**Background**

We are a consumer brand that sells educational construction kits through toy shops, hobby shops and schools, and we have them made under contract. We need a motorized rowing boat kit. A child of about ten builds it, sees how a turning motor becomes a rowing stroke, and then runs the boat in a bath or paddling pool. We expect to sell 20,000 a year at a low to middle price, so unit cost matters a great deal. The maker is a general toy contractor. It has plastics, sheet metal, machining, finishing, printing and packing departments, and regular suppliers of motors, hardware, wire, packaging and semi-finished goods.

**Goals**

- Two oars that visibly row: dip, pull, lift clear and return.
- 45 to 90 strokes a minute.
- The child can set the boat to run straight or in circles by hand, without taking the drive apart.
- The working parts stay in view.
- Building takes one small cross-head screwdriver, with no glue and no soldering.

**Constraints**

- One AA alkaline cell (IEC LR6, up to 14.5 mm across and 50.5 mm long), 1.5 V, about 1 W while rowing. The cell is changed without tools.
- At most 300 mm long, and 420 mm wide over the oars at their widest.
- At most 180 g with the cell.
- It rows in 40 mm of still fresh water.
- It comes upright again after a push to 20 degrees of heel.
- Filled with water, it must not sink.
- Nothing may break or stay bent when a child holds an oar while the motor runs.
- It meets the toy safety rules of our markets for this age, including limits on lead.

**Design reasoning**

x runs from bow to stern, y to starboard and z up from the keel, in millimetres.

**What the brief demands of the mechanism**

The blades meet little resistance, about 0.1 N each by estimate. The hard case is a child's hand on an oar with the motor stalled. The tight limit is 40 mm of water, because a blade that dips deeply strikes the bottom.

**1. One motor for both oars**

A motor for each oar would steer by switches, but two small motors at 1 W each break the power limit. I take one 130-size motor: 1.5 V, 0.66 A (1 W), 0.59 mN m at 7,000 r/min. One cross shaft drives a crank on each side.

**2. A link between crank and oar flattens the stroke**

- The simplest drive puts the oar's handle on the crank pin. A 14 mm circle on a 27 mm handle then lifts the oar as far as it sweeps it, 31° each way. The blade reaches about 50 mm under water, and the crankshaft must lie abreast of the oarlocks, over the cell.
- Instead, each crank carries the front of a long link whose slotted tail slides on a fixed bar 133.5 mm aft. The ball socket sits 52 mm along the link. It keeps the full fore-and-aft travel but only 1 − 52/133.5 = 61% of the height.
- The oar sweeps 30° one way and 33° the other, dips 23° and lifts 14°. At a draught of 16 mm the blade goes 33 mm under water.
- The oar reaches 135.3 mm outboard. At 155 mm it would still fit the width limit, but it would need about 41 mm of water.

**3. Steering by a second crank hole**

Each crank has pin holes at 14 and 8 mm. On the short throw an oar sweeps about 17° and still dips about 15 mm, so the boat circles. The pin is a split push rivet. About 10 N on the link's eye should draw it out, an estimate to be tested.

**4. Four reductions on two shafts**

- An 8-tooth pinion drives a 34-tooth crown gear, then come three 12:36 pairs: 4.25 × 27 = 114.75 to 1. That gives 7,000/114.75 = 61 strokes a minute at rated load.
- With one pair fewer the oars would make 183 strokes. A single 9:1 pair needs a 54 mm wheel and shafts 30 mm apart. An axle below the crankshaft would then lie 1 mm above the deck, with no room for the crown gear.
- All wheels sit on the crankshaft or on one 2 mm axle 12 mm below it.
- With 60% efficiency assumed, the crank gets 0.59 × 114.75 × 0.6 = 41 N mm. The blades need about 2 × 0.1 × 115/27 × 14 = 12 N mm.
- Stalled, at 2.5 mN m, the crank gives 172 N mm. The last wheel then carries 172/9 = 19 N on its teeth, so it is 4 mm wide where the other two 36-tooth wheels are 1.6 mm.

**5. What a held oar does**

- If one oar takes the whole stall torque at mid-stroke, its handle sees 172/14 = 12.3 N. The 4.3 mm loom, 20 mm outboard, bears about 36 MPa.
- At the stroke's end the link acts as a lever: 12.3 × 119.5/67.5 = 22 N on the handle and about 53 MPa beside the trunnions. ABS takes a set at roughly 40 MPa.
- The short throw gives 172/8 = 21.5 N at mid-stroke and 21.5 × 125.5/73.5 = 37 N at its end. That also puts about 51 MPa in the link, 47 MPa in the oarlock's ledge and 41 MPa in the guide bar.
- A thicker handle would foul the socket. The 3 mm end clears the bore's mouth by about 0.15 mm at full dip, and a 4.3 mm end would jam.
- On the short throw the oar sees 53 × 37/22 = 89 MPa. A slip clutch set to about 30 N mm at the crank must go in before release and be tested with an oar held at every point of the stroke, though it adds pieces and cost. That is 2.5 times the blades' 12 N mm, and well under 172 × 40/89 = 77 N mm because the crank also wedges a held oar near the ends of its sweep. The clutch's place in the drive and its spring have still to be worked out.
- The 3 mm hexagonal steel shaft sees about 130 MPa of bending at its 2.4 mm groove on the long throw and 230 MPa on the short one. The near bearing takes up to about 57 N, or 57/(3.6 × 3) = 5.3 MPa on its brass eyelet.

**6. A hull that nothing pierces**

Every drive part lies above the deck, and the oars cross over the gunwale, so there is no shaft to seal. Six blind bosses take the deck screws. The hull is 272 mm long with a 1.4 mm wall. Its midship section under a 16 mm draught is about 8.5 cm². It floats 150 g if its mean section is 0.71 of that over 250 mm, which suits this form.

**7. Buoyancy in the stern**

Cell and motor fill the middle, so the foam block lies aft under a strap. Its 64 cm³ at 0.02 g/cm³ lift 62 g. The swamped boat should weigh about 47 g in water, so it floats, but it hangs by its stern. The post for the guide bar leans 20° aft, so its foot stands ahead of the foam while the bar lies over it.

**8. One loop of current, one switch**

The path is cell, lever switch, motor, cell. A 13 N spring holds the lever on its contact or behind a ridge. Three leads of 0.2 mm² run above or beside the deck. A hook on the gear tower keeps one of them clear of the port crank. The motor arrives with its leads soldered. The builder twists the other ends through eyes, and sleeves cover the joints at the switch.

**Making it at 20,000 a year**

- Hull, chassis, tower sides, cranks, links, caps, oars, oarlocks, clips, strap and switch mouldings: injection moulded ABS. The hull's wall is 1.4 mm and the tower's 1.5 mm, and most deep faces have 0.55° or 0.7° of draft. The tower sides are of clear ABS from polished moulds, because grey ones would hide most gears.
- Gears and crank pins: moulded acetal, for low friction. Each wheel is gated in a dimple or sunk web, off its thrust faces.
- Cell contacts in phosphor bronze, terminals in brass, switch lever in nickel silver: stamped and bent.
- Crankshaft: unleaded C45 hexagon bar, sawn, grooved and nickel plated.
- Float: cut from a bevelled strip, so it needs no mould.
- Switch spring: coiled stainless wire.
- Bought: motor, cell, axle, eyelets, spacer, pivot bush, sleeves, leads and ten tapping screws.

**Assembly and service**

1. Lay the float in the hull and push the strap over it.
2. Hang the contacts on the chassis and screw both down.
3. Press the pinion on the motor.
4. Fill the port tower side: eyelet, axle, crankshaft, final, third and second gears, spacer, motor, crown gear. Close it with the starboard side.
5. Screw the tower's feet down before the cranks go on.
6. Build and fit the switch, then join the leads.
7. Snap in the cell, then both cranks at the same angle.
8. Cap each link, pass its keyhole over the guide's head and pin it to the crank.
9. Clip in the oarlocks and snap in the oars.

The cell lifts out by finger notches. A knife's tip frees a crank, and could cut a child who has snapped one on at the wrong angle. The catch must open with the small screwdriver before release, and its hold has to be tested. Still to be worked out is a place on the catch for the driver's tip, from which it lifts the barb about 0.5 mm, clear of the shaft's corner.

**Check against the brief**

| Target | Verdict |
| --- | --- |
| 300 mm long | Met: 272 mm |
| 420 mm over the oars | Met: 373 mm at most, with both oars square, raised and on the short throw |
| 180 g | To be tested: about 150 g estimated |
| 40 mm of water | To be tested: 33 mm if the draught is 16 mm |
| 45 to 90 strokes | To be tested: 61 at rated load, about 74 at the estimated blade load |
| One AA cell, 1 W | Met: 1.5 × 0.66 = 0.99 W at rated load, and the bay, 15 mm wide and 53 mm between its pressed-back contacts, takes a cell of 14.5 × 50.5 mm |
| Cell changed without tools | To be tested: two 20 mm notches let fingers grip the cell, but the pull past the four lips that hold it, about 0.5 mm on each side, has still to be worked out for a child's hand |
| Dip, pull, lift, return | Met: the raised blade clears the water by about 40 mm, or 29 mm on the short throw |
| Parts in view | Met: cranks, links and oars are open to view, and the gears show through the tower's clear sides. Clear ABS costs more, and its screw and press fits have to be tested |
| Straight or circling by hand | To be tested: the pin's pull |
| Rights from 20° | To be tested: about 25° estimated |
| Floats when swamped | To be tested: 62 g of lift against about 47 g |
| Held oar unharmed | Missed: the oar can bend or break at the stroke's end or on the short throw, where link, ledge and guide bar may bend too, and it may pop out of its fork |
| One driver, no glue or solder | Missed for a crank snapped on at the wrong angle, which takes a knife to free; the rest is to be tested with children |
| Toy safety rules | To be tested; the shaft steel is unleaded, but the metal for the brass, phosphor bronze and nickel silver pieces must also be ordered within the markets' lead limits |
| Low to middle price | Not costed |

The model doesn't yet include two of the changes called for above: it still lacks the slip clutch and the crank catch that opens with the small screwdriver. It draws the tower's clear sides in a pale, solid colour.

design.py (build123d, millimetres) builds the pieces and their assembly, and ends with product, the parts list, where each made piece names the folder of its shop programs. Its other words: bodies: what moves as one, the first standing still; joins: how the copies of a body hold; joints: a tree, each at 0 in the pose drawn; holds_by: the pair that keeps a setting, or hand, or load; stops: copies that meet at the end of a range; loops: pins that close a linkage; couples: gears, screws, belts and cables; followers: pushed along until they touch; springs: their two ends; cables: drawn only; order: each copy with the way it comes from, and how far; show: about six seconds of the product at work; along: threaded on before the wire is fixed; yearly: how many are made in a year; spec: the ratings, loads, sizes and flows of such a product; turn: leaves its place by turning; drives: what moves each axis; tools: tool points with their payload; balances: it walks, flies, swims or balances. Part 1 of 2:

FILE: design.py
"""Motorised rowing boat kit: one motor, a gear tower, two cranks, two slotted links and two oars.

x runs from the bow to the stern, z up from the keel, port is -y. Hull and chassis are drawn in these
coordinates. Pieces that lie in a side plane are drawn on XY as seen from port: x aft, y up, z to port.
"""
import functools
import math

from build123d import *


DRAFT = 0.7  # degrees, on deep walls where no other is named
WALL = 1.5
PEG_EASE, PEG_RIB_L, PEG_SEAT = 0.05, 0.8, 0.6  # a peg's core is under its hole; only three short ribs and a seat at its root are tight, so a thumb pushes it home
BITE = 0.1  # how far crush ribs and barbs stand into what holds them, each side
PLAY = 0.3  # running clearance in mouldings, on the diameter
SCREW, PILOT, CLEAR = 2.6, 2.1, 2.8  # tapping screw, its pilot and its clearance hole
SMALL_SCREW, SMALL_PILOT, SMALL_CLEAR = 2, 1.6, 2.2

# Hull
LENGTH, HULL_WALL = 272, 1.4
BEAD_Z, GUNWALE_Z, BEAD_OUT, BULWARK_IN = 35.3, 37, 1.2, 0.4
TRANSOM_X = 268
GUNWALE = [(0, 0), (1.3, 5.5), (5, 12), (11, 18), (21, 25), (33, 31), (47, 36), (66, 40.7), (88, 43.3), (112, 44.2), (140, 43.4), (200, 39.7), (LENGTH, 34.3)]  # x, half beam
SIDE_FOOT = [(19, 0), (20, 3.5), (22, 8), (26, 12.5), (33, 17.5), (42, 22), (54, 26), (70, 29.3), (90, 31.5), (112, 32.4), (140, 32.1), (200, 29.6), (265, 25.4)]  # the sides, carried down to z = 0
BOTTOM = [(0, 36, 50), (8, 23.5, 52), (16, 14, 50), (26, 7.5, 43), (40, 3.4, 32), (60, 0.9, 21), (86, -0.1, 14.5), (125, -0.2, 12), (170, 0.4, 12.5), (220, 1.9, 14), (276, 4.3, 15.5)]  # x, keel height, rise at RISE_Y
RISE_Y = 35
SHEER = [(-2, 42), (50, 39.9), (116, GUNWALE_Z - 0.2)]  # top of the bow's bulwark
LOCK_X, LOCK_Y, LOCK_Z = 138, 51, 44.4  # where the oar's two axes cross
LEDGE_Z, LEDGE_TIP, LEDGE_ROOT = 36.7, 55.8, 11.5
PAD_Y, PAD_L, PAD_W, PAD_H = 25.7, 9, 3.4, 1.3  # eyes on the stern shelf
STRAP_X, STRAP_Y, STRAP_SPARE_Y, STRAP_W, STRAP_T = 249, 26.4, -16, 8, 2
STRAP_HOLE = 2.4
STRAP_PEG, STRAP_PEG_L, STRAP_PRESS, POST_TOP = 3.8, 2.8, 0.08, 32.4  # the posts under the strap
FLOAT_X, FLOAT_L, FLOAT_W, FLOAT_Z = 238, 51, 47, 7  # 64 cm3 lift 62 g, and the swamped boat weighs 47 g under water
FLOAT_H, FLOAT_SOLE, FLOAT_BEVEL, FLOAT_RIB_Y = GUNWALE_Z - STRAP_T - FLOAT_Z, 22, 5.5, 9  # its lower edges are bevelled to the bilge

# Chassis, cell holder and stern post
BASE_Z, DECK_Z = 19, 21
FOOT_X, FOOT_Y, FOOT_T = 92, 14.6, 2  # a driver of 4.5 passes behind the cranks' hubs to these screws
FOOT_FRONT, FOOT_L = 84.5, 12
DECK_HALF = [(63.4, 0), (63.4, 3), (73, 10.5), (83.5, 10.5), (83.5, 19.6), (119, 19.6), (126, 11), (190, 11), (192, 9.5), (205.3, 9.5), (205.3, 0)]
HOLDER_X0, HOLDER_X1, HOLDER_Y, HOLDER_Z, HOLDER_END_Z = 133, 190, 9.1, 33.5, 36
CELL_D, CELL_L, CELL_Z = 14.3, 50.3, 29.4  # IEC LR6; the bay takes 14.5 x 50.5
NOTCH_W, NOTCH_Z, BAY_Y = 20, 23.5, 7.5
LIP_X, LIP_L, LIP_GAP, LIP_Z = 13.2, 3.6, 13.3, 32.4  # the bay's walls spring 0.5 and close over the cell with four lips
POST_X, POST_LEAN, POST_Y, POST_DEEP, POST_WINDOW_Z = 205.3, 20, 9.5, 5.9, 37
CHEEK_Y0, CHEEK_Y1, CHEEK_FOOT_Z = 5.5, 7.7, 26.5
GUIDE_X, GUIDE_Z, GUIDE_D, GUIDE_HEAD, BAR_W, BAR_H = 220, 54, 3.7, 5.8, 5, 3.6

# Gear tower
CRANK_X, CRANK_Z = 86.5, 52
TOWER_Y, TOWER_IN, STEP_Z, TOWER_TOP, TOWER_REAR = 9.7, 2, 60, 78, 97.3  # the upper part stands TOWER_IN further in
TOWER_FRONT = [(72.8, DECK_Z), (72.8, 33), (77.3, STEP_Z), (81, TOWER_TOP)]
TOWER_SCREWS = [(92.4, 72), (77.6, 26.6)]
SCREW_WELL, SCREW_SEAT = 5.4, 1.6
TOWER_PEG, PEG_D = (83.3, 72), 3
BEARING_BOSS = 1.4
LEAD_D, HOOK, HOOK_L = 1.2, (96.5, 41.5), 3  # a hook on the port side holds the motor's lead 3 mm inboard of the crank

# Gear train, 34/8 x (36/12)^3 = 114.75 to 1
MODULE, PRESSURE_ANGLE, SHIFT, MOTOR_SHIFT, BACKLASH, ROOT_R = 0.5, 20, 0.3, 0.4, 0.1, 0.19
MOTOR_TEETH, CROWN_TEETH, PINION_TEETH, WHEEL_TEETH = 8, 34, 12, 36
STAGE, CROWN_STAGE = WHEEL_TEETH / PINION_TEETH, CROWN_TEETH / MOTOR_TEETH
AXLE_Z = CRANK_Z - MODULE * (PINION_TEETH + WHEEL_TEETH) / 2
AXLE_D, AXLE_L, AXLE_Y = 2, 18, 0.4
HEX_AF, SHAFT_L, HEX_BEARING = 3, 48, 3.6
CATCH_Y, CATCH_D, CATCH_W = 13.2, 2.4, 1.5  # the groove that a crank snaps into: its outer flank, root and width
EYELET_L, EYELET_WALL, EYELET_FLANGE = 3, 0.3, 6  # the crankshaft's bearings
WHEEL_W, WHEEL_GAP, END_PLAY, THRUST = 1.6, 0.6, 0.2, 0.3  # END_PLAY at each thrust face: 0.6 on the axle, 0.8 on the crankshaft
FINAL_W, FINAL_WEB, FINAL_HUB, FINAL_RIM = 4, 2, 6.2, 13.6  # the last stage bears the stalled motor: 19 N, 36 MPa at the root with the load on a tooth's tip
STACK_Y0, STACK_Y1, FINAL_NOSE = -6.5, 7.7, 1.1  # thrust faces in the tower; the final gear's hub reaches further to port
SPACER_D, SPACER_L = 4.5, 4.5
GATE_R, DIMPLE_D, DIMPLE = 4, 1.8, 0.3  # each wheel is gated in a dimple of its web, off the thrust faces
CROWN_R0, CROWN_R1, CROWN_DISC, CROWN_HUB = 8, 9.2, 1.2, 0.4
CROWN_TIP, CROWN_ROOT = 1.75, 2.8  # from the motor's axis
CROWN_TOOTH = [(0.43, 0.78), (0.34, 1.35)]  # thickness at tip and root, at the inner and the outer end

# Motor, size 130, and its seat
MOTOR_D, MOTOR_FLATS, MOTOR_CAN, MOTOR_CAP, MOTOR_BOSS, MOTOR_SHAFT, MOTOR_SHAFT_L = 20.1, 15.1, 20, 5, 6.1, 2, 9.4
MOTOR_TAB = 6.6
MOTOR_HUB, MOTOR_HUB_L, SADDLE_DROP = 10, 2, 3  # the end cap's boss on a size 130 motor; the saddle that takes it ends SADDLE_DROP under the axis
MOTOR_Y, MOTOR_TILT, MOTOR_GAP = 3.1, 10, 14  # its front stands MOTOR_GAP from the axle, and its shaft's end 0.95 from the crown gear's pinion
MOTOR_PINION_L = 5.5
SEAT = MOTOR_FLATS / 2 + 0.05
BRIDGE, CLAMP = (-0.5, SEAT + 2.8), (10.6, SEAT + 2.9)  # bosses over the motor: behind its front, above its axis
CLAMP_Y = -6.2

# Cranks and links
CRANK_R, CRANK_SHORT_R, CRANK_ANGLE = 14, 8, 160  # the short throw makes the boat circle
CRANK_Y, CRANK_T, CRANK_HUB, CRANK_BOSS = 22.4, 2, 11.1, 6.9  # inner face of the web; hub and bosses reach in from it
PIN_SHANK, PIN_JOURNAL, PIN_HEAD = 2.8, 3.8, 5.4
PIN_SEAT, PIN_BARB, PIN_BARB_W = 6.8, 0.3, 1.4  # split shank that snaps behind a step in the crank
PIN_SLIT, PIN_LEG, PIN_NOSE, PIN_BACK = 1.2, 3.8, 1.3, 55  # to pass the hole each barb gives 0.34 and each tip 0.51, of the 0.6 that the slit allows
LINK_Y, LINK_T, LINK_FRONT_H, LINK_REAR_H, EYE_D, EYE_IN, EYE_OUT = 26.5, 3, 7.2, 6.2, 9.5, 1.9, 3.4
KNEE_X, SOCKET_X, SOCKET_DROP, KEYHOLE_X, SLOT_END_X = 23, 52, 6.3, 115.8, 151.7
LINK_PEG = (104.3, -2.7)
SOCKET_L, SOCKET_H, SOCKET_IN = 17.4, 10.6, 2.9
CAP_T, CAP_PEG, CAP_PEG_L, CAP_PRESS = 2.5, 2, 3, 0.03
CAP_FLARE = 1  # the bore is straight from 23.8 to 29.5 off the centre line; on either throw the ball's centre stays within 24.2 and 28.4
CAP_PEGS, CAP_DOWELS = [(-6.7, 0), (6.7, 0)], [(-4.6, 3.2), (-4.6, -3.2)]  # the pegs grip, the dowels only locate

# Oars and oarlocks
BALL_D, INBOARD, OUTBOARD = 6.4, 27, 135.3
BLADE = [(66, 4.4), (96, 9), (OUTBOARD, 9)]  # along the oar, half width
LOOM_FINS = [(0, 2.2), (7, 3), (25, 3), (68, 2.4)]
BLADE_T, LOOM_D, SWELL_D, HANDLE_D, LOOM_END = 1.5, 4.3, 4.7, 3, 83.5  # the loom swells at the oarlock, where it is bent most
TRUNNION_D, FORK_GAP, FORK_W, FORK_L, FORK_FLOOR, FORK_OVER, FORK_COLLAR = 2.6, 5.1, 8.3, 6.4, 2.6, 3, 0.8
STEM_D, GROOVE_D, CLIP_D, CLIP_T, CLIP_PLAY, CLIP_TURN = 4, 3, 10, 1.7, 0.2, 55

SWITCH_X, SWITCH_Y, SWITCH_Z = 119.3, -14.5, 27.5  # the lever's pivot, on the back of the case
CASE_L, CASE_W, CASE_TOP, CASE_WALL, CASE_PAD = 15.2, 9.4, 13.5, 1.2, 1.8
TONGUE_W, TONGUE_L = 3, 10
CASE_FOOT_W, CASE_FOOT_T, CASE_SCREW = 6.5, 2.8, 7.9
TAG_T, TAG_W, TAG_L, TAG_X, TAG_R, TAG_EYE = 0.5, 3.2, 21, 2.7, 0.4, 1.3
TAG_HEIGHTS, CONTACT_HEIGHT = (1.6, -2.4), 6.6
LEVER_T, LEVER_W, LEVER_L, LEVER_EYE = 1.2, 3.4, 31, 5.6
SWITCH_ON, OVERTRAVEL = 22, 4  # degrees: the lever drops off the ridge onto the contact, and wipes on along it to its stop
THROW = SWITCH_ON + OVERTRAVEL
LEVER_LIFT, TAIL_AT, TAIL_L, TAIL_ANGLE = 0.4, 3, 2.2, 10  # it stands on its tail and on the contact, and the spring presses between them
BUSH_D, BUSH_FLANGE, BUSH_WALL = 2.8, 5.4, 0.3
SPRING_WIRE, SPRING_D, SPRING_COILS, SPRING_L, SPRING_FREE = 0.6, 4.4, 3, 4.4, 6.3  # 6.9 N/mm, 13 N as fitted
DETENT_Y, DETENT_H, DETENT_ANGLE = (11.2, 13.2), 0.45, 50  # a ridge between off and on lifts the lever against the spring: 110 N mm, or 3 N at the knob
KNOB_AT, KNOB_SLEEVE, KNOB_PADDLE, KNOB_REACH = 25.5, 6, 6.5, 7
STRIP_T, STRIP_W, STRIP_R, STRIP_EAR, STRIP_SCREW = 0.3, 5.6, 0.6, 5.6, 5
STRIP_EAR_W, STRIP_EYE = 2.4, 1.1
STRIP_LEAF, STRIP_SLOPE, STRIP_FREE = 7.2, 12, 8  # free, the leaves are 48 apart: cells of 49.2 to 50.5 press each back 0.6 to 1.25, with about 1.5 to 3 N

# Screws into the hull: x, y, and the thickness of what each clamps on the deck
DECK_SCREWS = [(67, 0, 0), (HOLDER_X0 - STRIP_SCREW, 0, STRIP_T), (HOLDER_X1 + STRIP_SCREW, 0, STRIP_T), (FOOT_X, -FOOT_Y, FOOT_T), (FOOT_X, FOOT_Y, FOOT_T),
               (SWITCH_X - CASE_L / 2, SWITCH_Y - CASE_SCREW, CASE_FOOT_T)]
HULL_BOSSES = [(x, y) for x, y, seat in DECK_SCREWS]


# ---------------------------------------------------------------- features that many pieces share

def slope(length, draft=DRAFT):
    return abs(length) * math.tan(math.radians(draft))


def boss(x, y, d, z0, z1, mode=Mode.ADD):
    """A round boss or cored hole, d across at z0, drafted toward z1."""
    cone = Solid.make_cone(d / 2, d / 2 - slope(z1 - z0), abs(z1 - z0), Plane((x, y, z0), z_dir=(0, 0, z1 - z0)))
    add(cone, mode=mode)


def hole(x, y, d, z0, z1, lead=0.3):
    """A straight hole from its mouth at z0, with a lead-in."""
    mouth = Plane((x, y, z0), z_dir=(0, 0, z1 - z0))
    add(Solid.make_cylinder(d / 2, abs(z1 - z0), mouth), mode=Mode.SUBTRACT)
    if lead:
        add(Solid.make_cone(d / 2 + lead, d / 2, lead, mouth), mode=Mode.SUBTRACT)


def peg(x, y, d, z0, z1, lead=0.3):
    """A straight peg from its root at z0, with a chamfered tip."""
    root, length = Plane((x, y, z0), z_dir=(0, 0, z1 - z0)), abs(z1 - z0)
    add(Solid.make_cylinder(d / 2, length - lead, root))
    add(Solid.make_cone(d / 2, d / 2 - lead, lead, root.offset(length - lead)))


def ribbed_peg(x, y, d, z0, z1, press):
    """A peg that slips into a hole of d, down to a seat that is larger by press; its crush ribs still hold where the mouldings come out loose."""
    root = Plane((x, y, z0), x_dir=(1, 0, 0), z_dir=(0, 0, z1 - z0))
    peg(x, y, d - PEG_EASE, z0, z1, 0.2)
    peg(x, y, d + press, z0, z0 + math.copysign(PEG_SEAT + 0.1, z1 - z0), 0.1)
    for k in range(3):
        rib = root.shift_origin(root.from_local_coords(polar(d / 2 + BITE - 0.3, 90 + 120 * k)))
        add(Solid.make_cylinder(0.3, PEG_RIB_L, rib))
        add(Solid.make_cone(0.3, 0.1, 0.8, rib.offset(PEG_RIB_L)))


def drafted(x0, x1, y0, y1, z0, z1, draft=DRAFT):
    """A block of those sizes at z0 that narrows toward z1."""
    (x0, x1), (y0, y1) = sorted((x0, x1)), sorted((y0, y1))
    rings = [Wire.make_polygon([(x0 + s, y0 + s, z), (x1 - s, y0 + s, z), (x1 - s, y1 - s, z), (x0 + s, y1 - s, z)]) for z, s in ((z0, 0), (z1, slope(z1 - z0, draft)))]
    return Solid.make_loft(rings, ruled=True)


def across(outline, y0, y1):
    """An outline in x and z, drawn out from y0 to y1."""
    return Solid.extrude(Face(Wire.make_polygon([(x, y0, z) for x, z in outline])), (0, y1 - y0, 0))


def polar(r, degrees):
    return Vector(r, 0).rotate(Axis.Z, degrees)


# ---------------------------------------------------------------- hull, float and strap

def plan(rows, z, inset=0.0, stern=None):
    """The hull's outline at a height: one spline round the bow, and the transom."""
    points = [Vector(x, -y, z) for x, y in rows[:0:-1]] + [Vector(x, y, z) for x, y in rows]
    half = [0.0]
    for a, b in zip(GUNWALE, GUNWALE[1:]):
        half.append(half[-1] + math.dist(a, b))
    knots = [half[-1] - s for s in half[:0:-1]] + [half[-1] + s for s in half]
    line = Edge.make_spline(points, parameters=knots)
    points = [p + line.tangent_at(p).rotate(Axis.Z, -90) * inset for p in points]
    for end, before in ((0, 1), (-1, -2)):
        way = points[end] - points[before]
        points[end] += way * (((stern or rows[-1][0] - inset) - points[end].X) / way.X)
    return Wire([Edge.make_spline(points, parameters=knots), Edge.make_line(points[-1], points[0])])


def bottom(lift):
    """All that lies above the round bottom, moved inward by lift."""
    sections = []
    for k, (x, keel, rise) in enumerate(BOTTOM):
        before, after = BOTTOM[max(k - 1, 0)], BOTTOM[min(k + 1, len(BOTTOM) - 1)]
        rocker = (after[1] - before[1]) / (after[0] - before[0])
        keel += lift * math.hypot(1, rocker)
        rise += lift * (math.hypot(1, rocker, 2 * rise / RISE_Y) - math.hypot(1, rocker))
        y = 1.4 * RISE_Y
        high = rise * (y / RISE_Y) ** 2
        bilge = Edge.make_bezier((x, -y, keel + high), (x, 0, keel - high), (x, y, keel + high))
        sections.append(Wire([bilge, *Wire.make_polygon([(x, y, keel + high), (x, y, 160), (x, -y, 160), (x, -y, keel + high)], close=False).edges()]))
    return Solid.make_loft(sections)


@functools.cache
def hull_body(inset):
    """The hull below its bead, solid: flared sides that meet the bottom in a chine."""
    foot = plan(SIDE_FOOT, 0, inset * 1.1)
    top = plan(GUNWALE, BEAD_Z, BEAD_OUT + inset * 1.1, TRANSOM_X - inset)
    return Solid.make_loft([foot, top], ruled=True).intersect(bottom(inset)).solids()[0]


def make_hull():
    opening = BEAD_OUT + HULL_WALL * 1.1
    with BuildPart() as fittings:  # bosses, posts and ribs on the floor
        for x, y in HULL_BOSSES:
            boss(x, y, 5.5, -1, BASE_Z)
            add(drafted(x - 6, x + 6, y - 0.6, y + 0.6, -1, BASE_Z - 6))
        for side in (-1, 1):
            boss(STRAP_X, side * STRAP_Y, 5.2, 5, POST_TOP)
            ribbed_peg(STRAP_X, side * STRAP_Y, STRAP_PEG, POST_TOP, POST_TOP + STRAP_PEG_L, STRAP_PRESS)
            add(drafted(STRAP_X - 0.8, STRAP_X + 0.8, side * (FLOAT_W / 2 + 0.2), side * 36, 2, POST_TOP - 6))
            add(drafted(FLOAT_X - FLOAT_L / 2 - 1.5, FLOAT_X + FLOAT_L / 2 + 1.5, side * (FLOAT_RIB_Y - 0.6), side * (FLOAT_RIB_Y + 0.6), 0, FLOAT_Z))
            for end in (-1, 1):
                add(drafted(FLOAT_X + end * FLOAT_L / 2, FLOAT_X + end * (FLOAT_L / 2 + 2.2), side * (FLOAT_RIB_Y - 0.7), side * (FLOAT_RIB_Y + 0.7), 0, FLOAT_Z + 8))
    with BuildPart() as rim:
        extrude(Face(plan(GUNWALE, BEAD_Z)), GUNWALE_Z - BEAD_Z, dir=(0, 0, 1))
        for side in (-1, 1):  # oarlock ledges
            with BuildSketch(Plane.XY.offset(BEAD_Z)) as ledge:
                Polygon(*[(LOCK_X + x, side * y) for x, y in ((-LEDGE_ROOT, 42), (LEDGE_ROOT, 42), (4.6, LEDGE_TIP), (-4.6, LEDGE_TIP))][::side], align=None)
                fillet(ledge.vertices().group_by(Axis.Y)[-1 if side > 0 else 0], 4)
            extrude(amount=LEDGE_Z - BEAD_Z)
            hole(LOCK_X, side * LOCK_Y, STEM_D + PLAY, LEDGE_Z, BEAD_Z)
            with BuildSketch(Plane((LENGTH - PAD_W / 2 - 0.2, side * PAD_Y, GUNWALE_Z))):
                RectangleRounded(PAD_W, PAD_L, 0.9)
                RectangleRounded(PAD_W - 2, PAD_L - 2.4, 0.3, mode=Mode.SUBTRACT)
            extrude(amount=PAD_H)
        extrude(Face(plan(GUNWALE, BEAD_Z, opening, TRANSOM_X - HULL_WALL)), GUNWALE_Z - BEAD_Z, dir=(0, 0, 1), mode=Mode.SUBTRACT)
    with BuildPart() as bulwark:
        high = SHEER[0][1] + 1
        loft([Face(plan(GUNWALE, z, BULWARK_IN + slope(z - GUNWALE_Z))) for z in (GUNWALE_Z, high)], ruled=True)
        loft([Face(plan(GUNWALE, z, BULWARK_IN + HULL_WALL - slope(z - GUNWALE_Z))) for z in (GUNWALE_Z, high)], ruled=True, mode=Mode.SUBTRACT)
        with BuildSketch(Plane.XZ):
            with BuildLine():
                ThreePointArc(*SHEER)
                Polyline(SHEER[-1], (SHEER[0][0], SHEER[-1][1]), SHEER[0])
            make_face()
        extrude(amount=60, both=True, mode=Mode.INTERSECT)
    with BuildPart() as hull:
        add(hull_body(0))
        add(hull_body(HULL_WALL) - fittings.part, mode=Mode.SUBTRACT)
        add(rim.part)
        add(bulwark.part)
        for x, y in HULL_BOSSES:  # blind: nothing passes through the bottom
            boss(x, y, PILOT + 0.1, BASE_Z, 8.5 if y else 6, Mode.SUBTRACT)
            hole(x, y, PILOT, BASE_Z, BASE_Z - 0.4, 0.4)
        for y in (-STRAP_Y, STRAP_Y):  # the posts are cored
            boss(STRAP_X, y, STRAP_HOLE - 0.2, POST_TOP + STRAP_PEG_L, 22, Mode.SUBTRACT)
    return hull.part


FLOAT_HALF = [(FLOAT_SOLE / 2, 0), (FLOAT_W / 2, FLOAT_BEVEL), (FLOAT_W / 2, FLOAT_H)]
FLOAT_SECTION = [*FLOAT_HALF, *[(-y, z) for y, z in FLOAT_HALF[::-1]]]


def make_float():
    with BuildPart() as block:
        with BuildSketch(Plane.YZ):
            Polygon(*FLOAT_SECTION, align=None)
        extrude(amount=FLOAT_L / 2, both=True)
    return block.part


def make_strap():
    """Holds the float down. Its origin lies in its upper face."""
    with BuildPart() as strap:
        with BuildSketch():
            SlotCenterToCenter(2 * STRAP_Y, STRAP_W, rotation=90)
        extrude(amount=-STRAP_T)
        fillet(strap.edges().group_by(Axis.Z)[-1], 0.4)
        for y in (-STRAP_Y, STRAP_Y):
            boss(0, y, STRAP_PEG + 2.6, -STRAP_T, POST_TOP - GUNWALE_Z)
            hole(0, y, STRAP_PEG, POST_TOP - GUNWALE_Z, POST_TOP + STRAP_PEG_L + 0.3 - GUNWALE_Z, 0.2)
        for y in (-STRAP_Y, STRAP_SPARE_Y, STRAP_Y):
            hole(0, y, STRAP_HOLE, -STRAP_T, 0, 0)
    return strap.part


# ---------------------------------------------------------------- chassis

def post_x(z, ahead=0.0):
    """The back of the leaning stern post at a height."""
    return POST_X + (z - BASE_Z) * math.tan(math.radians(POST_LEAN)) - ahead


def lip_window(x, side):
    """The way through the deck to the underside of a lip."""
    return drafted(x - LIP_L / 2 - 0.4, x + LIP_L / 2 + 0.4, side * 4.8, side * (BAY_Y + 0.15), BASE_Z, LIP_Z)


LIPS = [((HOLDER_X0 + HOLDER_X1) / 2 + end * LIP_X, side) for end in (-1, 1) for side in (-1, 1)]


def make_chassis():
    top, under = GUIDE_Z + BAR_H / 2, GUIDE_Z - BAR_H / 2
    middle = (HOLDER_X0 + HOLDER_X1) / 2
    with BuildPart() as holder:
        add(drafted(HOLDER_X0, HOLDER_X1, -HOLDER_Y, HOLDER_Y, DECK_Z, HOLDER_Z))
        add(drafted(HOLDER_X0 + WALL + 0.15, HOLDER_X1 - WALL - 0.15, -BAY_Y, BAY_Y, HOLDER_Z, DECK_Z), mode=Mode.SUBTRACT)
        with BuildSketch(Plane.XZ) as notch:  # finger notches
            Polygon((middle - NOTCH_W / 2 + 0.8, NOTCH_Z), (middle + NOTCH_W / 2 - 0.8, NOTCH_Z), (middle + NOTCH_W / 2, HOLDER_Z + 1), (middle - NOTCH_W / 2, HOLDER_Z + 1), align=None)
            fillet(notch.vertices().group_by(Axis.Y)[0], 7)
        extrude(amount=HOLDER_Y + 1, both=True, mode=Mode.SUBTRACT)
        for end, way in ((HOLDER_X0, 1), (HOLDER_X1, -1)):
            x0, x1 = end + way * 0.15, end + way * (0.15 + WALL)  # the contact hangs over this upstand
            add(across([(x0, HOLDER_Z), (x1, HOLDER_Z), (x1, HOLDER_END_Z - 0.35), (x1 - way * 0.35, HOLDER_END_Z), (x0 + way * 0.35, HOLDER_END_Z), (x0, HOLDER_END_Z - 0.35)], -4, 4))
        for y in (-5, 5):
            add(drafted(HOLDER_X0 - 1.6, HOLDER_X0 + 0.6, y - 0.7, y + 0.7, DECK_Z, STRIP_EAR_Z - 2.4))
    with BuildPart() as cradles:
        for x in (middle - 17, middle + 17):
            add(drafted(x - 0.6, x + 0.6, -7.9, 7.9, DECK_Z, CELL_Z - 3))
        with Locations((middle, 0, CELL_Z)):
            Cylinder(CELL_D / 2, CELL_L, rotation=(0, 90, 0), mode=Mode.SUBTRACT)
    with BuildPart() as post:
        add(across([(post_x(BASE_Z), BASE_Z), (post_x(under), under), (post_x(under, 1.7), under), (post_x(BASE_Z, 1.7), BASE_Z)], -POST_Y, POST_Y))
        add(drafted(180, 230, -POST_Y, POST_Y, BASE_Z, top + 1), mode=Mode.INTERSECT)
        add(drafted(195, 230, -CHEEK_Y0 - 0.2, CHEEK_Y0 + 0.2, POST_WINDOW_Z, DECK_Z), mode=Mode.SUBTRACT)
        add(across([(post_x(POST_WINDOW_Z), POST_WINDOW_Z), (post_x(under), under), (GUIDE_X, under), (GUIDE_X, top), (post_x(top, 3.4), top), (post_x(POST_WINDOW_Z, 3.4), POST_WINDOW_Z)], -CHEEK_Y0 - 1, CHEEK_Y0 + 1))
        cheek = [(HOLDER_X1 - 1, DECK_Z), (post_x(DECK_Z), DECK_Z), (post_x(under), under), (GUIDE_X + BAR_W / 2, under), (GUIDE_X + BAR_W / 2, top + 0.4), (post_x(top + 0.4, POST_DEEP), top + 0.4),
                 (post_x(CHEEK_FOOT_Z + 1.5, POST_DEEP), CHEEK_FOOT_Z + 1.5), (post_x(CHEEK_FOOT_Z, POST_DEEP + 1.5), CHEEK_FOOT_Z), (HOLDER_X1 - 1, CHEEK_FOOT_Z)]
        for side in (-1, 1):
            add(across(cheek, -POST_Y, POST_Y).intersect(drafted(180, 230, side * CHEEK_Y0, side * CHEEK_Y1, DECK_Z, top + 1)).solids())
    collar, head = LINK_Y - (LINK_T + PLAY) / 2 - 0.1, LINK_Y + (LINK_T + PLAY) / 2 + 0.1
    with BuildPart() as bar:
        with BuildSketch(Plane.XZ):
            with Locations((GUIDE_X, GUIDE_Z)):
                RectangleRounded(BAR_W, BAR_H, 0.5)
        extrude(amount=collar - 1, both=True)
        for side in (-1, 1):
            with BuildSketch(Plane((GUIDE_X, 0, GUIDE_Z), x_dir=(1, 0, 0), z_dir=(0, 0, side))):
                Polygon((0, collar - 1.4), (3.2, collar - 1.4), (3.2, collar), (GUIDE_D / 2, collar), (GUIDE_D / 2, head), (GUIDE_HEAD / 2, head), (GUIDE_HEAD / 2, head + 1.1), (GUIDE_HEAD / 2 - 0.4, head + 1.5), (0, head + 1.5), align=None)
            revolve(axis=Axis((GUIDE_X, 0, GUIDE_Z), (0, 1, 0)))
    with BuildPart() as chassis:
        with BuildSketch(Plane.XY.offset(BASE_Z)) as deck:
            Polygon(*[(x, -y) for x, y in DECK_HALF[1:-1]], *DECK_HALF[-2:0:-1], align=None)
            fillet(deck.vertices().filter_by(lambda v: v.X < 130), 2)
            with Locations((SWITCH_X - CASE_L / 2, SWITCH_Y - CASE_W / 2)):  # under the switch's foot
                RectangleRounded(CASE_L + 1, 2 * CASE_FOOT_W + 0.6, 2)
        extrude(amount=DECK_Z - BASE_Z)
        for part in (holder, cradles, post, bar):
            add(part.part)
        for y0, y1 in ((-collar + 2.6, -CHEEK_Y1), (-CHEEK_Y0, CHEEK_Y0), (CHEEK_Y1, collar - 2.6)):  # the bar is cored from above
            add(drafted(GUIDE_X - 1.1, GUIDE_X + 1.1, y0, y1, top, under + 1.3), mode=Mode.SUBTRACT)
        for x, y in HULL_BOSSES:
            hole(x, y, CLEAR, DECK_Z, BASE_Z, 0)
        with BuildSketch(Plane((middle, 0, BASE_Z))):  # opening under the cell
            RectangleRounded(NOTCH_W + 6, 12, 2)
        extrude(amount=DECK_Z - BASE_Z, mode=Mode.SUBTRACT)
        for x, side in LIPS:
            add(lip_window(x, side), mode=Mode.SUBTRACT)
            lip = [(BAY_Y + 0.3, LIP_Z - 2.4), (LIP_GAP / 2, LIP_Z), (LIP_GAP / 2, LIP_Z + 0.2), (BAY_Y - 0.2, HOLDER_Z), (BAY_Y + 0.3, HOLDER_Z)]
            add(Solid.extrude(Face(Wire.make_polygon([(x - LIP_L / 2, side * y, z) for y, z in lip])), (LIP_L, 0, 0)))
        inside = TOWER_Y - WALL - 0.1
        for x in (84, 95):  # ribs that centre the tower
            add(drafted(x - 0.6, x + 0.6, -inside, inside, DECK_Z, DECK_Z + 1.5))
        with Locations((SWITCH_X - CASE_L + TONGUE_L / 2, SWITCH_Y, (BASE_Z + DECK_Z) / 2)):  # locates the switch's tongue
            Box(TONGUE_L + PLAY, TONGUE_W + PLAY, DECK_Z - BASE_Z, mode=Mode.SUBTRACT)
    return chassis.part


# ---------------------------------------------------------------- gear tower

MOTOR_FRONT = Vector(CRANK_X, AXLE_Z) + polar(MOTOR_GAP, -MOTOR_TILT)
ON_MOTOR = Location(MOTOR_FRONT, (0, 0, 1), -MOTOR_TILT)  # x along the motor from its front, y above its axis


def by_motor(u, v):
    return tuple((ON_MOTOR * Pos(u, v)).position)[:2]


def tower_side(motor_z, window, lug):
    """What both sides share, with the wall at -z and the motor's axis at motor_z. window: half the opening beside the motor."""
    outside, inside = -TOWER_Y, WALL - TOWER_Y
    stop = MOTOR_CAN + MOTOR_CAP + 0.1
    arm = CLAMP[0] + 2.4
    (x0, y0), (x1, y1) = TOWER_FRONT[1:3]
    step = [(x1 - WALL * (x1 - x0) / (y1 - y0), STEP_Z - WALL), (TOWER_REAR, STEP_Z - WALL), (TOWER_REAR, STEP_Z), TOWER_FRONT[2]]
    with BuildPart() as side:
        with BuildSketch(Plane.XY.offset(outside)):
            Polygon(TOWER_FRONT[0], (by_motor(stop + 1.8, -SEAT)[0], DECK_Z), by_motor(stop + 1.8, -SEAT), by_motor(stop + 1.8, -window), by_motor(1.5, -window), by_motor(1.5, window), by_motor(arm, window),
                    by_motor(arm, SEAT + 1.4), by_motor(7, SEAT + 1.4), by_motor(BRIDGE[0], BRIDGE[1] + 2), (TOWER_REAR, by_motor(*BRIDGE)[1] + 2), (TOWER_REAR, STEP_Z), *TOWER_FRONT[2:0:-1], align=None)
            with Locations(by_motor(*BRIDGE)):
                Circle(2.9)
            if lug:
                with Locations(by_motor(*CLAMP)):
                    Circle(2.7)
        extrude(amount=WALL)
        with BuildSketch(Plane.XY.offset(outside + TOWER_IN)) as upper:
            Polygon(*step[:2], (TOWER_REAR, TOWER_TOP), TOWER_FRONT[3], TOWER_FRONT[2], align=None)
            fillet(upper.vertices().group_by(Axis.Y)[-1], 2.6)
        extrude(amount=WALL)
        with BuildSketch(Plane.XY.offset(inside)):
            Polygon(*step, align=None)
        extrude(amount=TOWER_IN - WALL)
        # the motor's seat: front wall, shelf and rear stop; wall and stop centre its two bosses
        add(ON_MOTOR * drafted(-WALL - 0.1, 0, -SEAT - 1, SEAT + 1, inside, motor_z))
        add(ON_MOTOR * drafted(-1, stop + 1, -SEAT - WALL, -SEAT + 0.05, inside, motor_z))
        add(ON_MOTOR * drafted(stop - 0.05, stop + WALL, -SEAT - WALL, -SADDLE_DROP, inside, motor_z))
        for at, d in ((0, MOTOR_BOSS), (stop, MOTOR_HUB)):
            with Locations(ON_MOTOR * Pos(at, 0, motor_z)):
                Cylinder(d / 2 + 0.05, 4, rotation=(0, 90, 0), mode=Mode.SUBTRACT)
        with BuildSketch(Plane(ON_MOTOR * Pos(0, 0, motor_z) * Rot(0, 90, 0))):
            Circle(MOTOR_D / 2 + 0.05)
            Rectangle(MOTOR_D + 1, MOTOR_FLATS - 0.1, mode=Mode.INTERSECT)
        extrude(amount=stop - 0.1, mode=Mode.SUBTRACT)
        # foot, with an open slot for its screw
        add(drafted(FOOT_FRONT, FOOT_FRONT + FOOT_L, DECK_Z, DECK_Z + FOOT_T + 0.05, outside, -FOOT_Y - 4, 0.55))
        with BuildSketch(Plane((FOOT_X, DECK_Z - 1, -FOOT_Y), x_dir=(1, 0, 0), z_dir=(0, 1, 0))):
            Circle(CLEAR / 2)
            Polygon((-CLEAR / 2, 0), (CLEAR / 2, 0), (CLEAR / 2 + 0.1, 5), (-CLEAR / 2 - 0.1, 5), align=None)
        extrude(amount=FOOT_T + 2, mode=Mode.SUBTRACT)
        gusset = [(DECK_Z + 1, outside), (DECK_Z + 8, outside), (DECK_Z + 1, outside - 6)]
        add(Solid.extrude(Face(Wire.make_polygon([(FOOT_FRONT + 1, y, z) for y, z in gusset])), (2, 0, 0)).intersect(drafted(FOOT_FRONT + 1.7, FOOT_FRONT + 3.1, 0, 50, outside, outside - 8)).solids())
        boss(CRANK_X, CRANK_Z, 8, outside, outside - BEARING_BOSS)
        boss(CRANK_X, AXLE_Z, 3.6, outside, outside - 0.8)
    return side.part


def bearings(way, thrust, hub=0.0):
    """Thrust bosses and bores for the crankshaft and the axle, in the side at way * z. hub: room for the final gear's."""
    inside, flange = way * (TOWER_Y - WALL), thrust + way * (hub + EYELET_WALL)
    boss(CRANK_X, CRANK_Z, 6.6, inside, flange)
    boss(CRANK_X, AXLE_Z, 4.6, inside, thrust)
    hole(CRANK_X, CRANK_Z, HEX_BEARING + 2 * EYELET_WALL - 0.04, flange, way * (TOWER_Y + 2), 0.2)
    hole(CRANK_X, AXLE_Z, AXLE_D + 0.04, thrust, way * (AXLE_L / 2 + 0.15) - AXLE_Y, 0.2)


def wall_z(height):
    """How far the tower's outer face stands from the centre line at a height."""
    return TOWER_Y - TOWER_IN * (height > STEP_Z)


def make_starboard_tower():
    shared = tower_side(-MOTOR_Y, SEAT - 0.4, False)
    with BuildPart() as side:
        add(shared)
        bearings(-1, -STACK_Y1)
        for x, y in TOWER_SCREWS:  # screws go in from this side
            boss(x, y, 7.8, WALL - wall_z(y), 0)
            boss(x, y, SCREW_WELL, -wall_z(y), -SCREW_SEAT, Mode.SUBTRACT)
            hole(x, y, CLEAR, 0, -2, 0)
        for (x, y), d, seam in ((TOWER_PEG, 5, 0), (by_motor(*BRIDGE), 5.6, -MOTOR_Y)):
            boss(x, y, d, WALL - wall_z(y), seam)
            peg(x, y, PEG_D, seam, seam + 3, 0.5)
            boss(x, y, d - 2.6, -wall_z(y), seam - 1.5, Mode.SUBTRACT)
        # a band over the motor ends in the lug for the clamp screw
        add(ON_MOTOR * drafted(CLAMP[0] - 2.1, CLAMP[0] + 2.1, SEAT - 0.05, SEAT + 1.2, WALL - TOWER_Y, -CLAMP_Y, 0.55))
        add(ON_MOTOR * drafted(CLAMP[0] - 1.95, CLAMP[0] + 1.95, SEAT + 0.5, SEAT + 1.48, -1.4, WALL - TOWER_Y - 0.1, 0.55))
        boss(*by_motor(*CLAMP), 5.2, -1.5, -CLAMP_Y)
        hole(*by_motor(*CLAMP), SMALL_PILOT, -CLAMP_Y, -1.5)
    return side.part


def hook_window():
    """The way through the wall to the back of the lead's hook."""
    (x, y), half = HOOK, HOOK_L / 2 + 0.3
    return drafted(x - half, x + half, y - LEAD_D / 2 - 0.1, y + LEAD_D / 2 + 1, TOWER_Y - WALL, TOWER_Y + LEAD_D + 0.1)


def make_port_tower():
    shared = mirror(tower_side(MOTOR_Y, 2, True), Plane.XY)
    with BuildPart() as side:
        add(shared)
        boss(CRANK_X, CRANK_Z, MODULE * WHEEL_TEETH + 1.8, TOWER_Y - TOWER_IN - WALL, END_PLAY + 0.1 - STACK_Y0, Mode.SUBTRACT)  # the step clears the final gear
        bearings(1, -STACK_Y0, FINAL_NOSE)
        for x, y in TOWER_SCREWS:
            boss(x, y, 5.4, wall_z(y) - WALL, 0)
            boss(x, y, PILOT + 0.1, 0, TOWER_Y, Mode.SUBTRACT)
            hole(x, y, PILOT, 0, 0.4, 0.4)
        hole(*TOWER_SCREWS[0], 5.8, wall_z(TOWER_TOP), wall_z(TOWER_TOP) - 0.5, 0)
        boss(*TOWER_PEG, 5.2, wall_z(TOWER_TOP) - WALL, 0)
        boss(*TOWER_PEG, PEG_D + 0.15, 0, TOWER_Y, Mode.SUBTRACT)
        boss(*by_motor(*BRIDGE), 5.6, TOWER_Y - WALL, -MOTOR_Y)
        boss(*by_motor(*BRIDGE), 5.6, TOWER_Y, TOWER_Y + 1.3)
        boss(*by_motor(*BRIDGE), PEG_D + 0.15, -MOTOR_Y, TOWER_Y, Mode.SUBTRACT)
        boss(*by_motor(*CLAMP), 5.2, TOWER_Y - WALL, -CLAMP_Y)
        hole(*by_motor(*CLAMP), SMALL_CLEAR, TOWER_Y, -CLAMP_Y, 0)
        x, y = HOOK
        add(drafted(x - HOOK_L / 2, x + HOOK_L / 2, y - LEAD_D / 2 - 1.3, y + LEAD_D / 2 + 0.7, TOWER_Y, TOWER_Y + LEAD_D + 1.1))
        add(hook_window(), mode=Mode.SUBTRACT)
    return side.part


# ---------------------------------------------------------------- gears and shafts

def teeth(count, shift, addendum=1.0):
    """An involute gear's outline, with a tooth on +x."""
    pitch, angle = MODULE * count / 2, math.radians(PRESSURE_ANGLE)
    base, root, tip = pitch * math.cos(angle), pitch + MODULE * (shift - 1.25), pitch + MODULE * (shift + addendum)
    thick = MODULE * (math.pi / 2 + 2 * shift * math.tan(angle)) - BACKLASH / 2

    def flank(r, side, turn):
        roll = math.acos(min(base / r, 1))
        half = thick / (2 * pitch) + math.tan(angle) - angle - math.tan(roll) + roll
        return polar(r, turn + side * math.degrees(half))

    edges, step = [], 360 / count
    for turn in (k * step for k in range(count)):
        for side in (-1, 1):
            edges.append(Edge.make_line(flank(root, side, turn), flank(base, side, turn)))
            edges.append(Edge.make_three_point_arc(*(flank(r, side, turn) for r in (base, (base + tip) / 2, tip))))
        edges.append(Edge.make_line(flank(tip, -1, turn), flank(tip, 1, turn)))
        edges.append(Edge.make_line(flank(root, 1, turn), flank(root, -1, turn + step)))
    outline = Face(Wire(edges))
    return outline.fillet_2d(ROOT_R, [corner for corner in outline.vertices() if Vector(corner).length < root + 0.01])


def wheel(z0, z1):
    extrude(Pos(0, 0, z0) * teeth(WHEEL_TEETH, -SHIFT), z1 - z0, dir=(0, 0, 1))


def pinion(z0, z1):
    extrude(Pos(0, 0, z0) * teeth(PINION_TEETH, SHIFT), z1 - z0, dir=(0, 0, 1))


def hexagon_bore(z0, z1, flats):
    """Takes the hexagonal shaft, 3 across flats, from the mouth at z0."""
    mouth = Plane((0, 0, z0), x_dir=(1, 0, 0), z_dir=(0, 0, z1 - z0))
    extrude(mouth * Face(Wire.make_polygon([polar(flats / math.sqrt(3), 60 * k) for k in range(6)])), abs(z1 - z0), mode=Mode.SUBTRACT)
    add(Solid.make_cone(flats / 2 + 0.45, flats / 2 - 0.1, 0.55, mouth), mode=Mode.SUBTRACT)


def dimple(z):
    """Sinks the gate's scar in the starboard face at z."""
    add(Solid.make_cone(DIMPLE_D / 2, DIMPLE_D / 2 - DIMPLE / 2, DIMPLE, Plane((GATE_R, 0, z))), mode=Mode.SUBTRACT)


# Each gear's teeth have their port end on z = 0 and reach toward starboard.
FINAL_Y = STACK_Y0 + END_PLAY
FINAL_L, FINAL_RECESS = FINAL_W + END_PLAY, (FINAL_W - FINAL_WEB) / 2
PINION_W = FINAL_W + WHEEL_GAP
THIRD_L = PINION_W + WHEEL_W + THRUST
CROWN_Y = FINAL_Y + THIRD_L + END_PLAY
SECOND_Y = FINAL_Y + FINAL_L + END_PLAY
SECOND_W = CROWN_Y + THRUST - SECOND_Y
SPACER_Y = STACK_Y1 - END_PLAY - SPACER_L
SECOND_L = SPACER_Y - END_PLAY - SECOND_Y
CROWN_BACK = CROWN_Y - MOTOR_Y - CROWN_ROOT - CROWN_DISC


def make_final_gear():
    """Keyed to the shaft by a hexagon that slides, and shut in between the port eyelet and the second gear."""
    with BuildPart() as gear:
        wheel(-FINAL_W, 0)
        boss(0, 0, FINAL_RIM, 0, -FINAL_RECESS, Mode.SUBTRACT)
        boss(0, 0, FINAL_RIM, -FINAL_W, FINAL_RECESS - FINAL_W, Mode.SUBTRACT)
        boss(0, 0, FINAL_HUB, -FINAL_RECESS, FINAL_NOSE)
        boss(0, 0, FINAL_HUB, FINAL_RECESS - FINAL_W, -FINAL_L)
        hexagon_bore(FINAL_NOSE, -FINAL_L / 2, HEX_AF + 0.05)
        hexagon_bore(-FINAL_L, -FINAL_L / 2, HEX_AF + 0.05)
    return gear.part


def make_third_gear():
    """Runs free on the axle."""
    with BuildPart() as gear:
        pinion(-PINION_W, 0)
        wheel(-PINION_W - WHEEL_W, -PINION_W)
        boss(0, 0, 4.4, -PINION_W - WHEEL_W, -THIRD_L)
        hole(0, 0, AXLE_D + 0.1, 0, -THIRD_L)
        dimple(-PINION_W - WHEEL_W)
    return gear.part


def make_second_gear():
    """Runs free on the corners of the crankshaft, beside the spacer."""
    with BuildPart() as gear:
        pinion(-SECOND_W, 0)
        wheel(-SECOND_W - WHEEL_W, -SECOND_W)
        boss(0, 0, 5.6, -SECOND_W - WHEEL_W, -SECOND_L)
        hole(0, 0, HEX_BEARING, 0, -SECOND_L, 0.2)
        dimple(-SECOND_W - WHEEL_W)
    return gear.part


def make_crown_gear():
    root, tip = CROWN_BACK + CROWN_DISC, CROWN_Y - MOTOR_Y - CROWN_TIP
    ends = [Wire.make_polygon([(r, -at_root / 2, root), (r, at_root / 2, root), (r, at_tip / 2, tip), (r, -at_tip / 2, tip)]) for r, (at_tip, at_root) in zip((CROWN_R0, CROWN_R1 - 0.05), CROWN_TOOTH)]
    with BuildPart() as gear:
        pinion(root, 0)
        with Locations((0, 0, root - CROWN_DISC / 2)):
            Cylinder(CROWN_R1, CROWN_DISC)
        with PolarLocations(0, CROWN_TEETH):
            add(Solid.make_loft(ends, ruled=True))
        boss(0, 0, 4.4, CROWN_BACK, CROWN_BACK - CROWN_HUB)
        hole(0, 0, AXLE_D + 0.1, 0, CROWN_BACK - CROWN_HUB)
        dimple(CROWN_BACK)
    return gear.part


def make_motor_pinion():
    with BuildPart() as gear:
        extrude(teeth(MOTOR_TEETH, MOTOR_SHIFT, 0.8), MOTOR_PINION_L, dir=(0, 0, 1))
        hole(0, 0, MOTOR_SHAFT - 0.02, 0, MOTOR_PINION_L, 0.2)
        with PolarLocations(MOTOR_SHAFT / 2 - BITE + 0.25, 4):  # crush ribs, each under a tooth
            with Locations((0, 0, MOTOR_PINION_L)):
                Cylinder(0.25, MOTOR_PINION_L - 1, align=(Align.CENTER, Align.CENTER, Align.MAX))
    return gear.part


SHAFT_CHAMFER = 0.4


def make_crankshaft():
    corner = HEX_AF / math.sqrt(3)
    with BuildPart() as shaft:
        with BuildSketch():
            RegularPolygon(corner, 6)
        extrude(amount=SHAFT_L / 2, both=True)
        with BuildSketch(Plane.XZ):
            end, r = SHAFT_L / 2, corner - SHAFT_CHAMFER
            Polygon((0, -end), (r, -end), (r + 1, 1 - end), (r + 1, end - 1), (r, end), (0, end), align=None)
        revolve(axis=Axis.Z, mode=Mode.INTERSECT)
        with BuildSketch(Plane.XZ):
            with Locations(*[(CATCH_D / 2 + 0.5, end * (CATCH_Y - CATCH_W / 2)) for end in (-1, 1)]):
                Rectangle(1, CATCH_W)
        revolve(axis=Axis.Z, mode=Mode.SUBTRACT)
    return shaft.part


# ---------------------------------------------------------------- cranks, links and oars

FINGER_W, FINGER_L, BARB_Z = 1.5, 7.6, CATCH_Y - 0.15 - CRANK_Y
PIN_MOUTH = PIN_SHANK + 2 * slope(PIN_SEAT)  # hole and shank share their taper


def make_crank():
    """The web's inner face lies on z = 0; hub and bosses point to the tower. The two hubs locate the shaft, 0.2 off the tower's bosses."""
    with BuildPart() as crank:
        with BuildSketch():
            with Locations((CRANK_R / 2, 0)):
                SlotCenterToCenter(CRANK_R, 7.6)
        extrude(amount=CRANK_T)
        boss(0, 0, 6.2, 0, -CRANK_HUB)
        add(drafted(0, CRANK_R, -0.7, 0.7, 0, 1 - CRANK_BOSS))
        hexagon_bore(-CRANK_HUB, CRANK_T, HEX_AF)
        with BuildSketch(Plane.XY.offset(-CRANK_HUB)):  # the mouth is drafted and only guides
            RegularPolygon((HEX_AF + 0.2) / math.sqrt(3), 6)
        extrude(amount=FINGER_L, taper=DRAFT, mode=Mode.SUBTRACT)
        # two slits free a finger, whose barb drops into the shaft's groove and is lifted out with a knife's tip
        tip = -CATCH_D / 2 - 0.05
        add(across([(-2, BARB_Z), (tip, BARB_Z), (tip, BARB_Z - 0.4), (-2, BARB_Z - 1.5)], -FINGER_W / 2, FINGER_W / 2))
        for side in (-1, 1):
            add(drafted(-4, 0, side * FINGER_W / 2, side * (FINGER_W / 2 + 1), -CRANK_HUB, FINGER_L - CRANK_HUB), mode=Mode.SUBTRACT)
        for r in (CRANK_R, CRANK_SHORT_R):
            boss(r, 0, 5.5, 0, -CRANK_BOSS)
            boss(r, 0, PIN_MOUTH, CRANK_T, CRANK_T - PIN_SEAT, Mode.SUBTRACT)
            hole(r, 0, PIN_MOUTH - 0.02, CRANK_T, CRANK_T - 0.3)
            boss(r, 0, PIN_SHANK + 2 * PIN_BARB + 0.1, -CRANK_BOSS, CRANK_T - PIN_SEAT, Mode.SUBTRACT)
    return crank.part


EYE_BORE_L = 3.2

PIN_GRIP = LINK_Y - EYE_IN + EYE_BORE_L + 0.2 - CRANK_Y - CRANK_T


def make_crank_pin():
    """A push rivet. Its shoulder stops on the crank at z = 0, so the link keeps its end play.
    It goes in with about 6 N; to change the throw, about 10 N on the link's eye draws it out over the sloping backs of its barbs."""
    shank, barb, r = (PIN_SHANK - 0.1) / 2, PIN_SHANK / 2 + PIN_BARB, PIN_HEAD / 2
    neck = -PIN_SEAT - 0.05
    crest = neck - (barb - shank) / math.tan(math.radians(PIN_BACK))
    tip = crest - PIN_NOSE
    with BuildPart() as catches:  # they stand only where the legs give
        with BuildSketch(Plane.XZ):
            Polygon((0, neck), (0, tip), (shank - 0.1, tip), (barb, crest - 0.25), (barb, crest), (shank, neck), align=None)
        revolve(axis=Axis.Z)
        Box(PIN_HEAD, PIN_BARB_W, -2 * tip, mode=Mode.INTERSECT)
    with BuildPart() as pin:
        with BuildSketch(Plane.XZ):
            with BuildLine():
                Polyline((0, PIN_GRIP + 2.2), (0, tip), (shank - 0.2, tip), (shank, tip + 0.5), (shank, neck), (PIN_MOUTH / 2 - 0.04, 0), (PIN_JOURNAL / 2, 0), (PIN_JOURNAL / 2, PIN_GRIP), (r, PIN_GRIP), (r, PIN_GRIP + 1))
                TangentArc((0, PIN_GRIP + 2.2), (r, PIN_GRIP + 1), tangent=(1, 0))
            make_face()
        revolve(axis=Axis.Z)
        add(catches.part)
        with BuildSketch(Plane.XZ):
            with Locations((0, tip)):
                SlotOverall(2 * (PIN_NOSE + PIN_LEG), PIN_SLIT, rotation=90)
        extrude(amount=r, both=True, mode=Mode.SUBTRACT)
    return pin.part


def bar_between(a, b, width):
    with Locations(Location((Vector(a) + Vector(b)) / 2, (0, 0, 1), math.degrees(math.atan2(b[1] - a[1], b[0] - a[0])))):
        SlotCenterToCenter(math.dist(a, b), width)


def make_port_link():
    """The origin is the crank pin, in the link's middle plane; the slot lies on +x."""
    socket = (SOCKET_X, -SOCKET_DROP)
    with BuildPart() as link:
        with BuildSketch():
            bar_between((0, 0), (KNEE_X, -SOCKET_DROP), LINK_FRONT_H)
            bar_between((KNEE_X, -SOCKET_DROP), socket, LINK_FRONT_H)
            bar_between((SOCKET_X + 6, 0.2 - SOCKET_DROP), (KEYHOLE_X - 2, -0.6), LINK_REAR_H)
            bar_between((KEYHOLE_X, 0), (SLOT_END_X, 0), 8.2)
            with Locations((KEYHOLE_X, 0)):
                Circle(5)
                Circle((GUIDE_HEAD + 0.6) / 2, mode=Mode.SUBTRACT)
            with Locations(((KEYHOLE_X + SLOT_END_X) / 2 - 0.5, 0)):
                SlotCenterToCenter(SLOT_END_X - KEYHOLE_X - 1, GUIDE_D + PLAY, mode=Mode.SUBTRACT)
        extrude(amount=LINK_T / 2, both=True)
        with BuildSketch(Plane.XY.offset(LINK_T / 2)):
            with Locations(socket):
                RectangleRounded(SOCKET_L + 0.8, SOCKET_H, 3.6)
        extrude(amount=-LINK_T / 2 - SOCKET_IN)
        boss(0, 0, EYE_D, 0, EYE_OUT)
        boss(0, 0, EYE_D, 0, -EYE_IN)
        hole(0, 0, PIN_JOURNAL + PLAY, -EYE_IN, EYE_OUT)
        hole(0, 0, PIN_HEAD + 0.5, EYE_OUT, EYE_BORE_L - EYE_IN)
        hole(*socket, BALL_D + PLAY, -SOCKET_IN, LINK_T, 0.2)
        for x, y in CAP_PEGS + CAP_DOWELS:
            hole(SOCKET_X + x, y - SOCKET_DROP, CAP_PEG, LINK_T / 2, -SOCKET_IN, 0.2)
        peg(*LINK_PEG, 2, -LINK_T / 2, -7.5)
    return link.part


def make_starboard_link():
    port = make_port_link()
    with BuildPart() as link:
        add(mirror(port, Plane.XY, mode=Mode.PRIVATE))
    return link.part


def make_socket_cap():
    """The outer half of the socket, in which the oar's ball swivels and slides; beyond the ball's travel it flares for the handle."""
    r = (BALL_D + PLAY) / 2
    with BuildPart() as cap:
        with BuildSketch():
            RectangleRounded(SOCKET_L, SOCKET_H, 3)
        extrude(amount=CAP_T)
        fillet(cap.edges().group_by(Axis.Z)[-1], 0.6)
        with BuildSketch(Plane.XZ):
            Polygon((0, 0), (r, 0), (r, CAP_T - CAP_FLARE), (r + 0.55 * CAP_FLARE, CAP_T), (0, CAP_T), align=None)
        revolve(axis=Axis.Z, mode=Mode.SUBTRACT)
        for x, y in CAP_PEGS:
            ribbed_peg(x, y, CAP_PEG, 0, -CAP_PEG_L, CAP_PRESS)
        for x, y in CAP_DOWELS:
            peg(x, y, CAP_PEG - 0.2, 0, -CAP_PEG_L, 0.2)
    return cap.part


def make_oar():
    """The origin is the trunnion, along y; the blade lies at +x and stands upright."""
    hub = FORK_GAP - PLAY
    with BuildPart() as oar:
        with BuildSketch(Plane.XZ) as blade:
            Polygon(*[(x, -w) for x, w in BLADE], *BLADE[::-1], align=None)
            fillet(blade.vertices(), 1.2)
            Polygon(*[(x, -w) for x, w in LOOM_FINS], *LOOM_FINS[::-1], align=None)  # fins along the loom
        extrude(amount=BLADE_T / 2, both=True)
        with BuildSketch():
            with BuildLine():
                Polyline((LOOM_END, LOOM_D / 2), (20, LOOM_D / 2), (4, SWELL_D / 2), (-4, SWELL_D / 2), (-INBOARD, HANDLE_D / 2), (-INBOARD, 0), (LOOM_END + LOOM_D / 2, 0))
                RadiusArc((LOOM_END + LOOM_D / 2, 0), (LOOM_END, LOOM_D / 2), -LOOM_D / 2)
            make_face()
        revolve(axis=Axis.X)
        with Locations((-INBOARD, 0, 0)):
            Sphere(BALL_D / 2, rotation=(0, 90, 0))
        Cylinder(2.4, hub, rotation=(90, 0, 0))
        with Locations(Rot(90, 0, 0)):
            pin = Cylinder(TRUNNION_D / 2, FORK_W + 1.2, mode=Mode.PRIVATE)
        add(pin.fillet(0.7, pin.edges().filter_by(GeomType.CIRCLE)))
    return oar.part


STEM_NECK = LEDGE_Z - BEAD_Z + 0.2


def make_oarlock():
    """Stands on the ledge at z = 0. The oar's trunnions snap down into its slit cheeks."""
    axis = LOCK_Z - LEDGE_Z
    top, groove = axis + FORK_OVER, -STEM_NECK - CLIP_T - CLIP_PLAY
    with BuildPart() as lock:
        with BuildSketch(Plane.XZ) as cheek:
            with Locations((0, (top + FORK_COLLAR) / 2)):
                Rectangle(FORK_L, top - FORK_COLLAR)
            fillet(cheek.vertices().group_by(Axis.Y)[-1], 1.2)
        extrude(amount=FORK_W / 2, both=True, taper=0.55)
        add(drafted(-FORK_L, FORK_L, -FORK_GAP / 2 - slope(top), FORK_GAP / 2 + slope(top), top, FORK_FLOOR), mode=Mode.SUBTRACT)
        with BuildSketch(Plane.XZ):
            throat = (TRUNNION_D - 0.4) / 2
            with Locations((0, axis)):
                Circle((TRUNNION_D + PLAY) / 2)
            Polygon((-0.5, FORK_FLOOR + 0.6), (0.5, FORK_FLOOR + 0.6), (0.5, axis), (throat, axis), (throat, axis + 1.4), (throat + 0.5, top), (-throat - 0.5, top), (-throat, axis + 1.4), (-throat, axis), (-0.5, axis), align=None)
        extrude(amount=FORK_W, both=True, mode=Mode.SUBTRACT)
        with BuildSketch(Plane.XZ):  # stem and groove
            r, g = STEM_D / 2, GROOVE_D / 2
            Polygon((0, FORK_COLLAR + 0.1), (0, groove - 1.3), (r - 0.4, groove - 1.3), (r, groove - 0.9), (r, groove), (g, groove), (g, -STEM_NECK), (r, -STEM_NECK), (r, 0), (3, 0), (3, FORK_COLLAR + 0.1), align=None)
        revolve(axis=Axis.Z)
    return lock.part


def make_oarlock_clip():
    with BuildPart() as clip:
        with BuildSketch() as outline:
            Circle(CLIP_D / 2)
            Circle(GROOVE_D / 2 + 0.02, mode=Mode.SUBTRACT)
            throat = (GROOVE_D - 0.5) / 2
            Polygon((0, -throat), (1.6, -throat), (CLIP_D / 2, -throat - 0.7), (CLIP_D / 2, throat + 0.7), (1.6, throat), (0, throat), align=None, mode=Mode.SUBTRACT)
            fillet(outline.vertices().group_by(Axis.X)[-1], 0.7)
            with Locations((-2.1, 0)):  # relief, so that the jaws spring
                SlotOverall(3, 1.2, mode=Mode.SUBTRACT)
        extrude(amount=CLIP_T)
    return clip.part


# ---------------------------------------------------------------- switch and contacts

def strip(legs, t, r):
    """The side view of a bent strip that starts along +x with its underside on y = 0. legs: (straight length, then degrees up)."""
    at, heading, lower, upper = Vector(0, 0), 0.0, [], []
    for length, bend in legs:
        up, end = polar(1, heading + 90), at + polar(length, heading)
        lower.append(Edge.make_line(at, end))
        upper.append(Edge.make_line(at + up * t, end + up * t))
        at = end
        if bend:
            centre = at + up * (t + r if bend > 0 else -r)
            arcs = [[centre + (at + up * h - centre).rotate(Axis.Z, bend * k / 2) for k in range(3)] for h in (0, t)]
            lower.append(Edge.make_three_point_arc(*arcs[0]))
            upper.append(Edge.make_three_point_arc(*arcs[1]))
            at, heading = arcs[0][-1], heading + bend
    ends = [Edge.make_line((0, 0), (0, t)), Edge.make_line(at, at + polar(t, heading + 90))]
    return Plane.XZ * Face(Wire(lower + upper + ends))


def bent(legs, t, r, y0, y1, x=0.0):
    """The strip as a solid from y0 to y1, starting at x."""
    return Solid.extrude(Pos(x, y0, 0) * strip(legs, t, r), (0, y1 - y0, 0))


STRIP_FOOT_Z = DECK_Z + STRIP_T + STRIP_R
STRIP_BACK = HOLDER_END_Z + 0.1 - STRIP_R - STRIP_FOOT_Z
STRIP_LEGS = [(STRIP_BACK, 90), (WALL + 0.15 - 2 * STRIP_R, 90), (0.4, -STRIP_SLOPE), (STRIP_LEAF, 2 * STRIP_SLOPE), (1.6, 0)]
STRIP_FOOT = [(1, -90), (STRIP_SCREW + STRIP_W / 2 - STRIP_T - STRIP_R, 0)]
STRIP_EAR_AT = STRIP_BACK - 1.6
STRIP_EAR_Z = STRIP_FOOT_Z + STRIP_EAR_AT
